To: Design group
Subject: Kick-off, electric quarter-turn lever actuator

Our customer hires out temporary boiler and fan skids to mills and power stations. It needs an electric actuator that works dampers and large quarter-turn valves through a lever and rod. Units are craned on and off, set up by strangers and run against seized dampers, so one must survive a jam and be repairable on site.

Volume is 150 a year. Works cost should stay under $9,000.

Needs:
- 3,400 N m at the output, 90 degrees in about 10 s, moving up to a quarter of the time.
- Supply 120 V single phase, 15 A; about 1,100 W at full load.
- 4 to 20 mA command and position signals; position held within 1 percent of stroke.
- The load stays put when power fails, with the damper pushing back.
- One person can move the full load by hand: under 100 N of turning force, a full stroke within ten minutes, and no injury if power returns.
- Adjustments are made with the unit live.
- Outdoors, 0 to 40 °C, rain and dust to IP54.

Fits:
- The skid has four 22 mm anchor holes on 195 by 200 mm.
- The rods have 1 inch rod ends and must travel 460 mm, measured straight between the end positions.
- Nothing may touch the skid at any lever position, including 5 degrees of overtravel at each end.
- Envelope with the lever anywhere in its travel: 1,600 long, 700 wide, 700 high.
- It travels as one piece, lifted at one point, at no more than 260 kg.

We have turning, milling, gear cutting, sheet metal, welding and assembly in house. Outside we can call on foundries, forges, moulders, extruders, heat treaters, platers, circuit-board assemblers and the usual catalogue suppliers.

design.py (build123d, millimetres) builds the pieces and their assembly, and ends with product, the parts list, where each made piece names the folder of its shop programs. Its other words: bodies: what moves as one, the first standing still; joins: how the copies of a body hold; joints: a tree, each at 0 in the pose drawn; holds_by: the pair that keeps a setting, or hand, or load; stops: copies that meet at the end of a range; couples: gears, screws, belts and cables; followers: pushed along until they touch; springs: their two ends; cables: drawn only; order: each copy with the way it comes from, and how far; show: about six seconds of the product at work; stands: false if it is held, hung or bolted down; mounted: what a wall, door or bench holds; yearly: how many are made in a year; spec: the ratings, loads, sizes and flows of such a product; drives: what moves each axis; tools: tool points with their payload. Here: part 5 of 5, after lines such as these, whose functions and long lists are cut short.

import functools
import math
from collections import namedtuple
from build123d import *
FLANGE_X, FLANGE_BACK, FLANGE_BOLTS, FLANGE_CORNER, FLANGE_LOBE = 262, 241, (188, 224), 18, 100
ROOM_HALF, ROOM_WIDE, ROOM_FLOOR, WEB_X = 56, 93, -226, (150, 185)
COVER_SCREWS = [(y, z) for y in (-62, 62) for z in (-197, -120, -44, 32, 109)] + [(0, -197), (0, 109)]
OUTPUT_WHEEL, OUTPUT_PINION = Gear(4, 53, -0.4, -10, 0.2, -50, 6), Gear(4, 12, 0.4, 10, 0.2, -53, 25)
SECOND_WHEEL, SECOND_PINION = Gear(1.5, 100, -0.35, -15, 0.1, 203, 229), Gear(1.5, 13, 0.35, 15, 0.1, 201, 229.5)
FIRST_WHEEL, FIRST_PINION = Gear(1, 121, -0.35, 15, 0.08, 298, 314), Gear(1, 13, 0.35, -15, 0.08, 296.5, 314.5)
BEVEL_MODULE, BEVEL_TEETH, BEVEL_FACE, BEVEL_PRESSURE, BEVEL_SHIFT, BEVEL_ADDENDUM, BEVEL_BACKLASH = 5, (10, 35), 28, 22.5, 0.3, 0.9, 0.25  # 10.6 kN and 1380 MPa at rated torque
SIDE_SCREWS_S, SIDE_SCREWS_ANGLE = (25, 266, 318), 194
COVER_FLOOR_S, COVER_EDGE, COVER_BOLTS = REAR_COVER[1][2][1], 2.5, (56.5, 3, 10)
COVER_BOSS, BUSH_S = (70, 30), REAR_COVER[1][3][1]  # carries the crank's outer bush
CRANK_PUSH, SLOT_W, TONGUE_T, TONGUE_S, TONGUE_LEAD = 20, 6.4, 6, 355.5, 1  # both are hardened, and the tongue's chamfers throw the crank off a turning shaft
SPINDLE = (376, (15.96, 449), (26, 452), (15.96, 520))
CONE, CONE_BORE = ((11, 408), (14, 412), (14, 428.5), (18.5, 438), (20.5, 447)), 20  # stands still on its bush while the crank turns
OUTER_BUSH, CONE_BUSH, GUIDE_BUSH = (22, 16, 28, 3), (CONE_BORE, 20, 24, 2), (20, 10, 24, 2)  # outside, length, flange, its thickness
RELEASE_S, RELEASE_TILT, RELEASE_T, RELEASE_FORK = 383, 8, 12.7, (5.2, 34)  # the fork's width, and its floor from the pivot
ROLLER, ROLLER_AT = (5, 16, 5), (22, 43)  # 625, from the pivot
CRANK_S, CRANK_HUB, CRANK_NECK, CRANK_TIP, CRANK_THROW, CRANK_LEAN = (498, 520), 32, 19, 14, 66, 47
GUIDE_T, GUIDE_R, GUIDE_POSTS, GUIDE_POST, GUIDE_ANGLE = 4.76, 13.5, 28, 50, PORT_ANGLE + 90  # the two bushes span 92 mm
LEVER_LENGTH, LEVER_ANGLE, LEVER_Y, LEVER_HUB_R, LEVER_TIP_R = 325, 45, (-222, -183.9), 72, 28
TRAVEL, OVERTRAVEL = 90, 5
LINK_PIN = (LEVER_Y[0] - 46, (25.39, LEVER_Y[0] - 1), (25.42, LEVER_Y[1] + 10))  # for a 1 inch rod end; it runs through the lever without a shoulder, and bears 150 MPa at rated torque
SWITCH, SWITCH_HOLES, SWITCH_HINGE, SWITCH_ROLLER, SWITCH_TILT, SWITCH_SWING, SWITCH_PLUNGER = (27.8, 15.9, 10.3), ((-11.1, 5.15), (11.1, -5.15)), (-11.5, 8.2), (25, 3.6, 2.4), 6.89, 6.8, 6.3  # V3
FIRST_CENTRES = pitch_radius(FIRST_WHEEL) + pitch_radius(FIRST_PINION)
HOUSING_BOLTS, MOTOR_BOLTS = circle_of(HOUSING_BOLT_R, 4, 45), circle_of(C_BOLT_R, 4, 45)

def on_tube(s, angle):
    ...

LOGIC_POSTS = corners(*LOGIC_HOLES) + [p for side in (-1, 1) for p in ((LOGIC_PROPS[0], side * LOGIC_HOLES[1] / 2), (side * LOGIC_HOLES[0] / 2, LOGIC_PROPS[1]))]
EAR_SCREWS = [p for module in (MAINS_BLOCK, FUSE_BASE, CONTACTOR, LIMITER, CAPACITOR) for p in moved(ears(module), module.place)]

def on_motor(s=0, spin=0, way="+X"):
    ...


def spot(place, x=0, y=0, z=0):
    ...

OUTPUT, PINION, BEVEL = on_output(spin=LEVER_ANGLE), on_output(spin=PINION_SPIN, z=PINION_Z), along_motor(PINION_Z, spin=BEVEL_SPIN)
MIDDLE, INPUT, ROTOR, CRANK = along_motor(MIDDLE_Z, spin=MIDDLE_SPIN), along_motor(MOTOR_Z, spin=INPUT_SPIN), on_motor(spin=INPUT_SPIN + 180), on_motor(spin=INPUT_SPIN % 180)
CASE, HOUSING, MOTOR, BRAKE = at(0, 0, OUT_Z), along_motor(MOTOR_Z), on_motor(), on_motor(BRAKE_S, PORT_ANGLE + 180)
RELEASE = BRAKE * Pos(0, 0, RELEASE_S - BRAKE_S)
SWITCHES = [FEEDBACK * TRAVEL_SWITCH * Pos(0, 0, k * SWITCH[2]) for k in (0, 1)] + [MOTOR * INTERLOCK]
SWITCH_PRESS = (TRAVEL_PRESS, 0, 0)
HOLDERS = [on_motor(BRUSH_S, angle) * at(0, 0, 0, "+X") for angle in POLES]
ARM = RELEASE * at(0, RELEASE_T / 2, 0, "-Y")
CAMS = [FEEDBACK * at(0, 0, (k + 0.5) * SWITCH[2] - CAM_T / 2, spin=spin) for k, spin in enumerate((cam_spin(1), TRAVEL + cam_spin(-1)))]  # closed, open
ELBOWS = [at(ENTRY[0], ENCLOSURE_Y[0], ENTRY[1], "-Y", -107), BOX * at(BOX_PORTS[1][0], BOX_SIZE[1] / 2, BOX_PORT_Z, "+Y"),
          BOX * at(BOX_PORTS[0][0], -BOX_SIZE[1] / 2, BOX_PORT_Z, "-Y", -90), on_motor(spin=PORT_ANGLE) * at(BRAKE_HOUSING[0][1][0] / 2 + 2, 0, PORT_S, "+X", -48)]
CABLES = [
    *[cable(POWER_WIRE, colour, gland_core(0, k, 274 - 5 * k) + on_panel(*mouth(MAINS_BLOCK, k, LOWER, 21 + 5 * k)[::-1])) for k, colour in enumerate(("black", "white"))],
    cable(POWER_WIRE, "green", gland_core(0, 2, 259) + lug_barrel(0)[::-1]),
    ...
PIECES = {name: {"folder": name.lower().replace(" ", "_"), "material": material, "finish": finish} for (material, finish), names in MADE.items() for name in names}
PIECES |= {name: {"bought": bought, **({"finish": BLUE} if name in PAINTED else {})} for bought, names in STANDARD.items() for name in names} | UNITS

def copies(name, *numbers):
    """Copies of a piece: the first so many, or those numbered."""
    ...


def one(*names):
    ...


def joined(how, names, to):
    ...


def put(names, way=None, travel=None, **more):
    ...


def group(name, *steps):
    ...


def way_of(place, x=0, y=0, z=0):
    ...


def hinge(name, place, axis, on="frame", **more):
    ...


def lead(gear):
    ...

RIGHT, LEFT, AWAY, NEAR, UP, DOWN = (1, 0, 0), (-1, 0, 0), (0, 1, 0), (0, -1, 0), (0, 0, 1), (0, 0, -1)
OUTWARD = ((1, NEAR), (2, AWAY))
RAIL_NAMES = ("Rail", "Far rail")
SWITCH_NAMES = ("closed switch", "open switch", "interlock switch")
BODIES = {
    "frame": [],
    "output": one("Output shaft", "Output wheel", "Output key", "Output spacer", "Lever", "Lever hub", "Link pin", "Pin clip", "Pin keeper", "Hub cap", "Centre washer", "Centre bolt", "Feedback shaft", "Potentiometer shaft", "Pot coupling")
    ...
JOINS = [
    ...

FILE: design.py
    *joined("press", one("Middle inner ring", "First wheel"), "Middle shaft"), *joined("press", copies("Fast outer ring", 2) + one("Input seal"), "Adapter"),
    *joined("press", copies("Fast inner ring", 2) + one("Coupling hub"), "Input shaft"), ["Fast outer ring-3", "Front shield-1", "press"],
    *joined("press", copies("Fast inner ring", 3, 4) + one("Coupling hub-2", "Armature core", "Commutator", "Brake disc"), "Motor shaft"),
    *joined("glue", copies("Magnet", 2), "Motor tube"), *joined("press", copies("Brush holder", 2), "Motor tube"), ["Motor thermostat-1", "Magnet-1", "glue"], ["Motor plug-1", "Motor socket-1", "press"],
    ["Roller pin-1", "Release arm-1", "press"], ["Cone bush-1", "Release cone-1", "press"], ["Guide bush-1", "Spindle guide-1", "press"],
    ["Spindle bush-1", "Rear cover-1", "press"], ["Crank washer-1", "Crank spindle-1", "glue"], ["Feedback seal-1", "Feedback housing-1", "press"], ["Feedback gasket-1", "Feedback housing-1", "glue"],
    *joined("press", copies("End post", 4), "End wall-1"), *joined("press", copies("End post", 5, 6, 7, 8), "End wall-2"),
    *joined("press", copies("Deep door post", 4) + copies("Door post", 6), "Back wall"), *joined("press", copies("Logic post", len(LOGIC_POSTS)), "Power cover"),
    *joined("glue", one("Feedback door gasket", "Amplifier door gasket"), "Back wall"), ["End gasket-1", "End cover-1", "glue"], ["End gasket-2", "End cover-2", "glue"],
    *joined("crimp", copies("Elbow", 2), "Motor conduit"), *joined("crimp", copies("Elbow", 3, 4), "Brake conduit"), ["Gap pad-1", "Power base-1", "glue"],
    ["Supply insert-1", "Gland-1", "press"], ["Signal insert-1", "Gland-2", "press"],
    *joined("snap", copies("Output circlip", 2) + copies("Pinion circlip", 2), "Case"), *joined("snap", copies("Bevel circlip", 2), "Cartridge"), ["Middle circlip-1", "Gear housing-1", "snap"],
    ["Input circlip-1", "Adapter-1", "snap"], ["Shaft circlip-1", "Middle shaft-1", "snap"], ["Shaft circlip-2", "Input shaft-1", "snap"], ["Pin clip-1", "Link pin-1", "snap"],
]
ORDER = [
    # base and case
    *[group(f"rail {k}", put(RAIL_NAMES[k - 1]), put(copies("Gusset", *range(4 * k - 3, 4 * k + 1)), way, 60), put(f"Rail plate-{k}", way, 20)) for k, way in OUTWARD],
    put(["@rail 1"]), put(["@rail 2"], UP, 120), put("Case", UP, 60),
    *[step for k, way in OUTWARD for step in (
        put(copies("Foot washer", 2 * k - 1, 2 * k), way, 60), put(copies("Foot bolt", 2 * k - 1, 2 * k), path=[[0, 0, 83], [0, 70 * way[1], 0]]),
        *[put(names, path=[[0, 0, -36], [0, 70 * way[1], 0]]) for names in (copies("Foot washer", 2 * k + 3, 2 * k + 4), copies("Foot nut", 2 * k - 1, 2 * k))])],
    # the two big wheels go in at the window, and their shafts are pushed through them
    put("Bevel wheel", path=[[0, -14, 0], [0, 0, 36], [-260, 0, 0]]), put("Output wheel", path=[[0, 0, -22], [-280, 0, 0]]),
    group("pinion", put("Pinion shaft"), put("Bevel key", way_of(PINION, 1), 20)), put("@pinion", NEAR, 220, aside={"Output wheel-1": [-56, 0, 0]}),
    group("output", put("Output shaft"), put("Output key", way_of(OUTPUT, 1), 20), put("Feedback shaft", AWAY, 30)), put("@output", AWAY, 380), put("Output spacer", NEAR, 220),
    *[step for k, way in OUTWARD for step in (
        put([f"Pinion cup-{k}", f"Pinion cone-{k}"], way, 70), put(f"Pinion shim-{k}", way, 40), put(f"Pinion circlip-{k}", way, 40), put(f"Bore cap-{k}", way, 20),
        put([f"Output cup-{k}", f"Output cone-{k}"], way, 200), put(f"Output shim-{k}", way, 180), put(f"Output circlip-{k}", way, 180), put(f"Output seal-{k}", way, 170))],
    # bevel pinion and second wheel: the shim is picked with a slip-fit master cone, and the wheel goes on warm, drawn home by the shaft's own thread
    group("cartridge", put("Cartridge"), put("Bevel circlip-1", LEFT, 30), put("Bevel circlip-2", RIGHT, 30), put("Cartridge shim", LEFT, 110)),
    group("bevel head", put("Bevel pinion"), put(["Bevel cup-1", "Bevel cone-1"], RIGHT, 150), put("Bevel spacer", RIGHT, 130), put("@cartridge", RIGHT, 150),
          put("Bevel shim", RIGHT, 60), put(["Bevel cup-2", "Bevel cone-2"], RIGHT, 60), put("Second key", way_of(BEVEL, 1), 20)),
    put("Needle bearing", RIGHT, 90), put("@bevel head", RIGHT, 220), put(copies("Cartridge bolt", 4), RIGHT, 110), put("Second wheel", RIGHT, 80), put("End washer", RIGHT, 50), put("End bolt", RIGHT, 60),
    put("Cover gasket", LEFT, 30), put("Case cover", LEFT, 30), put(copies("Cover bolt", len(COVER_SCREWS)), LEFT, 40),
    # first stage and adapter: each winds into mesh along its pinion's helix
    group("middle", put("Middle shaft"), put(["Middle outer ring", "Middle inner ring"], RIGHT, 50), put("Small key-1", way_of(MIDDLE, 1), 15)),
    group("first stage", put("Gear housing"), put("First wheel", path=[[4.5, 0, 0], [0, 0, -FIRST_CENTRES], [60, 0, 0]]), put("@middle", LEFT, 100), put("Middle circlip", LEFT, 60),
          put("Shaft circlip-1", path=[[5.5, 0, 0], [0, 0, -30], [40, 0, 0]]), put("Plug ring-4", NEAR, 10), put("Level plug", NEAR, 30)),
    put("@first stage", path=[[34, 0, 0], [70, 0, 0]], lead=lead(SECOND_PINION), at=spot(MIDDLE)),
    put("Dowel", RIGHT, 50), put(copies("Flange washer", 2), RIGHT, 90), put(copies("Upper flange bolt", 2), RIGHT, 90),
    *[put(f"Lower flange bolt-{k}", path=[[31, 0, 0], [0, 40 * way[1], 0]]) for k, way in OUTWARD],
    group("input", put("Input shaft"), put(["Fast outer ring-1", "Fast inner ring-1"], RIGHT, 90), put("Input spacer", RIGHT, 70), put(["Fast outer ring-2", "Fast inner ring-2"], RIGHT, 60), put("Shaft circlip-2", RIGHT, 45)),
    group("adapter", put("Adapter"), put("Input seal", LEFT, 70), put("@input", LEFT, 100), put("Input circlip", LEFT, 45),
          put("Coupling key-1", path=[way_of(INPUT, 8), [100, 0, 0]]), put("Coupling hub-1", RIGHT, 100), put("Coupling spider", RIGHT, 80)),
    put("@adapter", path=[[22, 0, 0], [60, 0, 0]], lead=lead(FIRST_PINION), at=spot(INPUT)), put(copies("Flange washer", 3, 4, 5, 6), RIGHT, 50), put(copies("Adapter bolt", 4), RIGHT, 50),
    # motor, brake and crank
    group("armature", put("Motor shaft"), put(["Armature core", "Armature winding", "Commutator"], RIGHT, 370), put(["Fast outer ring-3", "Fast inner ring-3"], LEFT, 90), put(["Fast outer ring-4", "Fast inner ring-4"], RIGHT, 100)),
    group("stator", put("Motor tube"), put(copies("Magnet", 2), LEFT, 210), put("Motor thermostat", RIGHT, 110), *[put([f"Brush holder-{k}", f"Brush sleeve-{k}"], way_of(place, z=1), 60) for k, place in enumerate(HOLDERS, 1)]),
    group("rear shield", put("Rear shield"), put("Wave washer", LEFT, 30)),

    group("release arm", put("Release arm"), put(["Roller outer ring", "Roller inner ring"], RIGHT, 25), put("Roller pin", way_of(ARM, z=1), 20)),
    group("spindle", put("Crank spindle"), put("Crank washer", RIGHT, 100)), group("cone", put("Release cone"), put("Cone bush", RIGHT, 30)), group("guide", put("Spindle guide"), put("Guide bush", RIGHT, 20)),
    group("interlock", put("Switch bracket"), put(["Switch-3", "Switch lever-3"], way_of(SWITCHES[2], z=-1), 20), put(copies("Interlock screw", 2), way_of(SWITCHES[2], z=-1), 30)),
    group("crank end", put("Rear cover"), put("Spindle bush", LEFT, 100), put("@spindle", LEFT, 160), put("@cone", LEFT, 90), put("@interlock", LEFT, 70), put(copies("Switch bracket screw", 2), LEFT, 70),
          put(copies("Guide post", 2), LEFT, 80), put("Crank spring", LEFT, 70), put("@guide", LEFT, 30), put(copies("Guide screw", 2), LEFT, 40)),
    group("crank", put("Crank arm"), put("Handle sleeve", RIGHT, 20), put("Handle", RIGHT, 90), put("Handle washer", RIGHT, 20), put("Handle screw", RIGHT, 130), put("Handle nut", LEFT, 25)),
    group("motor", put("Front shield"), put("@armature", RIGHT, 90), put("@stator", RIGHT, 380), put("@rear shield", RIGHT, 90), put(copies("Tie bolt", 2), RIGHT, 330),
          *[put(names, way_of(place, z=1), 60) for k, place in enumerate(HOLDERS, 1) for names in ([f"Brush-{k}", f"Brush spring-{k}", f"Brush lead-{k}"], f"Brush cap-{k}")],
          put(copies("Side screw", 3), way_of(MOTOR * on_tube(0, SIDE_SCREWS_ANGLE), z=1), 15),
          put("Small key-2", way_of(ROTOR, 1), 15), put(["Brake body", "Brake disc", "Brake yoke"], RIGHT, 70), put(copies("Brake screw", 3), RIGHT, 80),
          put("@release arm", RIGHT, 30), put("Release screw", way_of(RELEASE, 1), 25), put("Brake housing", RIGHT, 110), put("@crank end", RIGHT, 70), put(copies("Rear cover screw", 3), RIGHT, 150), put("@crank", RIGHT, 40), put("Crank set screw", way_of(CRANK, -1), 35),
          put("Coupling key-2", way_of(ROTOR, 1), 15), put("Coupling hub-2", LEFT, 30),
          put("Box pad", UP, 20), put("Terminal box", UP, 20), put(copies("Lock washer", 2), UP, 70), put(copies("Box screw", 2), UP, 80), put("Motor strip", UP, 70), put(copies("Motor strip screw", 2), UP, 70),
          put("Motor socket", UP, 70), put(copies("Socket screw", 2), UP, 70), put("Bonding screw", NEAR, 20), *[put(name, UP, 70) for name in ("Earth lug-4", "Lock washer-6", "Earth screw-4")],
          *[put(f"Elbow-{k + 1}", way_of(ELBOWS[k], z=1), 30) for k in (1, 2, 3)], put("Brake conduit", in_place="threaded")),
    put("@motor", RIGHT, 90), put("Bracket", AWAY, 190),
    *[put(name, path=[[-40, 0, 0], [0, y, z]]) for name, (y, z) in zip(("Long motor bolt-1", "Motor bolt-1", "Motor bolt-2", "Long motor bolt-2"), MOTOR_BOLTS)],
    # enclosure, feedback unit and amplifier
    *[group(f"end wall {k}", put(f"End wall-{k}"), put(copies("End post", *range(4 * k - 3, 4 * k + 1)), way, 10)) for k, way in ((1, RIGHT), (2, LEFT))],
    group("back wall", put("Back wall"), put(copies("Deep door post", 4) + copies("Door post", 6), NEAR, 35)),
    group("enclosure", put("Enclosure"), put(copies("Weld bush", 8), AWAY, 200), put("@end wall 1", LEFT, 20), put("@end wall 2", RIGHT, 20), put("@back wall", AWAY, 20),
          put("Seam strip", NEAR, 10), put(copies("Seam screw", 2), NEAR, 15), put("Elbow-1", NEAR, 30), put("Elbow nut", path=[[0, 20, 0], [0, 60, -80], [90, 0, 0]]), put(copies("Gland", 2), DOWN, 20), put(["Supply insert", "Signal insert"], DOWN, 25),
          put("Gland nut-1", path=[[0, 0, 20], [0, 60, 60], [90, 0, 0]]), put("Gland nut-2", path=[[0, 0, 20], [0, -30, 60], [150, 0, 0]])),
    put(copies("Thread plug", 8), NEAR, 20), put(copies("Thread plug", 9, 10, 11, 12), AWAY, 20),
    group("feedback housing", put("Feedback housing"), put("Feedback seal", AWAY, 15), put("Feedback gasket", AWAY, 20)), put("@feedback housing", AWAY, 90), put(copies("Mount spacer", 4), AWAY, 20),
    put("@enclosure", AWAY, 90), put("Feedback plate", path=[[0, 45, 0], [-15, 0, 55], [0, 180, 0]]),
    *[step for name in ("Mount washer", "Mount bolt") for step in (put(copies(name, 2), AWAY, 250), put(copies(name, 3, 4), path=[[0, 60, 0], [0, 0, 40], [0, 190, 0]]))],
    put(copies("Bracket bolt", 2), path=[[0, 30, 0], [0, 0, 50], [0, 190, 0]]),
    *[step for k in (1, 2) for step in (put(f"Cam-{k}", AWAY, 200), put(f"Cam screw-{k}", path=[way_of(CAMS[k - 1], -20), [0, 200, 0]]), put([f"Switch-{k}", f"Switch lever-{k}"], AWAY, 200))],
    put(copies("Switch screw", 2), AWAY, 200), put(copies("Pot post", 2), AWAY, 200), put("Pot coupling", AWAY, 190),
    group("position sensor", put("Pot bridge"), put(["Potentiometer", "Potentiometer shaft"], AWAY, 35), put("Potentiometer nut", NEAR, 30)),
    put("@position sensor", AWAY, 190), put(copies("Bridge screw", 2), AWAY, 170), put(copies("Pot set screw", 2), path=[way_of(OUTPUT, 22), [0, 190, 0]]),
    group("power cover", put("Power cover"), put(copies("Logic post", len(LOGIC_POSTS)), NEAR, 60)),
    group("amplifier", put("Panel"), put("Control supply", AWAY, 20), put(copies("Supply screw", 2), NEAR, 20), put("Power base", AWAY, 20), put(copies("Power base screw", 4), AWAY, 30),
          put(copies("Board post", 4) + copies("Cover post", 4) + ["Gap pad"], AWAY, 30), put("Power board", AWAY, 60), put(copies("Board screw", 4), AWAY, 60), put("@power cover", AWAY, 60),
          put(copies("Power cover screw", 4), AWAY, 30), put("Interface board", AWAY, 20), put(copies("Board screw", *range(5, 5 + len(LOGIC_POSTS))), AWAY, 20),
          put(["Rectifier", "Fuse holder", "Mains strip", "Contactor", "Inrush limiter", "Bus capacitor", "Signal strip", *copies("Earth lug", 3)], AWAY, 90), put(copies("Lock washer", 3, 4, 5), AWAY, 130),
          put(one("Rectifier screw") + copies("Module screw", len(EAR_SCREWS)) + copies("Earth screw", 3) + copies("Strip screw", 2), AWAY, 140), put("Fuse", AWAY, 130), put("Fuse cap", AWAY, 100)),
    put("Braking resistor", path=[[0, 0, -30], [-300, 0, 0]]), put(copies("Resistor screw", 2), path=[[0, 0, -60], [-300, 0, 0]]),
    put("@amplifier", AWAY, 220), put(copies("Panel screw", 6), AWAY, 210),
    put("Motor conduit", in_place="threaded"), put("Motor plug", UP, 60), put("Lid gasket", UP, 20), put("Box lid", UP, 20), put(copies("Lid screw", 4), UP, 25),
    put(["Feedback door gasket", "Amplifier door gasket"], AWAY, 40), put(["Feedback door", "Amplifier door"], AWAY, 40), put(copies("Sealing washer", *range(9, 19)), AWAY, 20), put(copies("Door screw", 10), AWAY, 20),
    *[step for k, way in ((1, LEFT), (2, RIGHT)) for step in (
        group(f"end cover {k}", put(f"End cover-{k}"), put(f"End gasket-{k}", [-v for v in way], 30)), put(f"@end cover {k}", way, 30),
        *[put(copies(name, *range(4 * k - 3, 4 * k + 1)), way, 20) for name in ("Sealing washer", "End screw")])],
    # lever and fittings
    group("lever", put("Lever"), put("Lever hub", NEAR, 70), put("Link pin", NEAR, 70), put("Pin clip", NEAR, 30), put("Pin keeper", path=[way_of(OUTPUT, -8), [0, 30, 0]]), put(copies("Keeper bolt", 2), AWAY, 25),
          put("Hub cap", NEAR, 20), put(copies("Cap washer", 3), NEAR, 20), put(copies("Cap bolt", 3), NEAR, 40)),
    put("Lever key-1", way_of(OUTPUT, 1), 20), put("Lever key-2", way_of(OUTPUT, -1), 20), put("@lever", NEAR, 100), put("Centre washer", NEAR, 20), put("Centre bolt", NEAR, 50),
    put(copies("Plug ring", 2), NEAR, 10), put(copies("Oil plug", 2), NEAR, 25), put("Plug ring-5", LEFT, 10), put("Level plug-2", LEFT, 25), put("Plug ring-3", UP, 10), put(["Lifting eye", "Breather"], UP, 35),
]
RATED = 3400  # N m
PIN = OUTPUT * Pos(LEVER_LENGTH, 0, (LINK_PIN[0] + LEVER_Y[0]) / 2)
product = {
    "name": "Electric quarter-turn lever actuator, 120 V 15 A",
    "yearly": 150,
    "pieces": PIECES,
    "bodies": BODIES,
    "joins": JOINS,
    "joints": [
        hinge("output", OUTPUT, NEAR, range=[-OVERTRAVEL, TRAVEL + OVERTRAVEL]), hinge("final pinion", PINION, NEAR), hinge("bevel shaft", BEVEL * Pos(0, 0, WEB_X[0]), RIGHT),
        hinge("middle shaft", MIDDLE * Pos(0, 0, FLANGE_X), RIGHT), hinge("rotor", MOTOR, RIGHT),
        {**hinge("crank", on_motor(BUSH_S), LEFT), "type": "turn-slide", "range": {"slide": [0, CRANK_PUSH]}, "holds_by": ["Crank washer-1", "Spindle bush-1"]},
        hinge("brake release", RELEASE, way_of(RELEASE, y=1), range=[0, RELEASE_TILT + 1]),
        hinge("release roller", ARM * Pos(*ROLLER_AT, RELEASE_T / 2), way_of(ARM, z=1), on="brake release"), hinge("release cone", on_motor(CONE[3][1]), RIGHT, on="crank"),
        hinge("handle", CRANK * Pos(CRANK_THROW, 0, CRANK_S[1]), RIGHT, on="crank"),
        *[hinge(name, place * Pos(*SWITCH_HINGE, SWITCH[2] / 2), way_of(place, z=-1), range=[-press, SWITCH_SWING - press]) for name, place, press in zip(SWITCH_NAMES, SWITCHES, SWITCH_PRESS)],
    ],
    "stops": [{"joint": "crank.slide", "at": 0, "between": ["Crank washer-1", "Spindle bush-1"]}, {"joint": "crank.slide", "at": CRANK_PUSH, "between": ["Crank spindle-1", "Motor shaft-1"]}],
    "couples": [
        {"follows": "final pinion", "drive": "output", "ratio": -OUTPUT_WHEEL.teeth / OUTPUT_PINION.teeth, "between": ["Pinion shaft-1", "Output wheel-1"]},
        {"follows": "bevel shaft", "drive": "final pinion", "ratio": BEVEL_TEETH[1] / BEVEL_TEETH[0], "between": ["Bevel pinion-1", "Bevel wheel-1"]},
        {"follows": "middle shaft", "drive": "bevel shaft", "ratio": -SECOND_WHEEL.teeth / SECOND_PINION.teeth, "between": ["Middle shaft-1", "Second wheel-1"]},
        {"follows": "rotor", "drive": "middle shaft", "ratio": -FIRST_WHEEL.teeth / FIRST_PINION.teeth, "between": ["Input shaft-1", "First wheel-1"]},
    ],
    "followers": [{"joint": name, "between": [f"Switch lever-{k}", cam], "toward": -1} for k, (name, cam) in enumerate(zip(SWITCH_NAMES, ("Cam-1", "Cam-2", "Release cone-1")), 1)]
    + [{"joint": "brake release", "between": ["Roller outer ring-1", "Release cone-1"], "toward": -1}],
    "springs": [{"copy": "Crank spring-1", "from": ["frame", spot(on_motor(COVER_FLOOR_S - GUIDE_POST + GUIDE_BUSH[3]))], "to": ["release cone", spot(on_motor(SPINDLE[1][1] - CONE_BUSH[1]))]}],
    # 4.1 N m from the motor, times 1107, at 85 percent, gives 3860 N m; the amplifier's 13 A limit gives 5000. The brake holds 2.6 times the rated load.
    "drives": [{"joint": "output", "by": ["Magnet-1", "Armature core-1"], "rated": RATED, "peak": 5000, "speed": 9, "brake": True}],
    "tools": [{"on": "Link pin-1", "at": spot(PIN), "payload_kg": 1060}],
    "cables": CABLES,
    "order": ORDER,
    "show": [{"move": {"output": TRAVEL}, "seconds": 2.5}, {"move": {"output": TRAVEL / 2}, "seconds": 1.2}, {"move": {"output": 0}, "seconds": 1.2},
             {"move": {"crank.slide": CRANK_PUSH}, "seconds": 0.6}, {"move": {"crank.slide": 0}, "seconds": 0.5}],
    "stands": False,
    "mounted": one(*RAIL_NAMES),
    "spec": {"grams": 237000,
             "volts": 120, "watts": 1100, "loads": [{"joint": "output", "newton_metres": RATED}]},
}
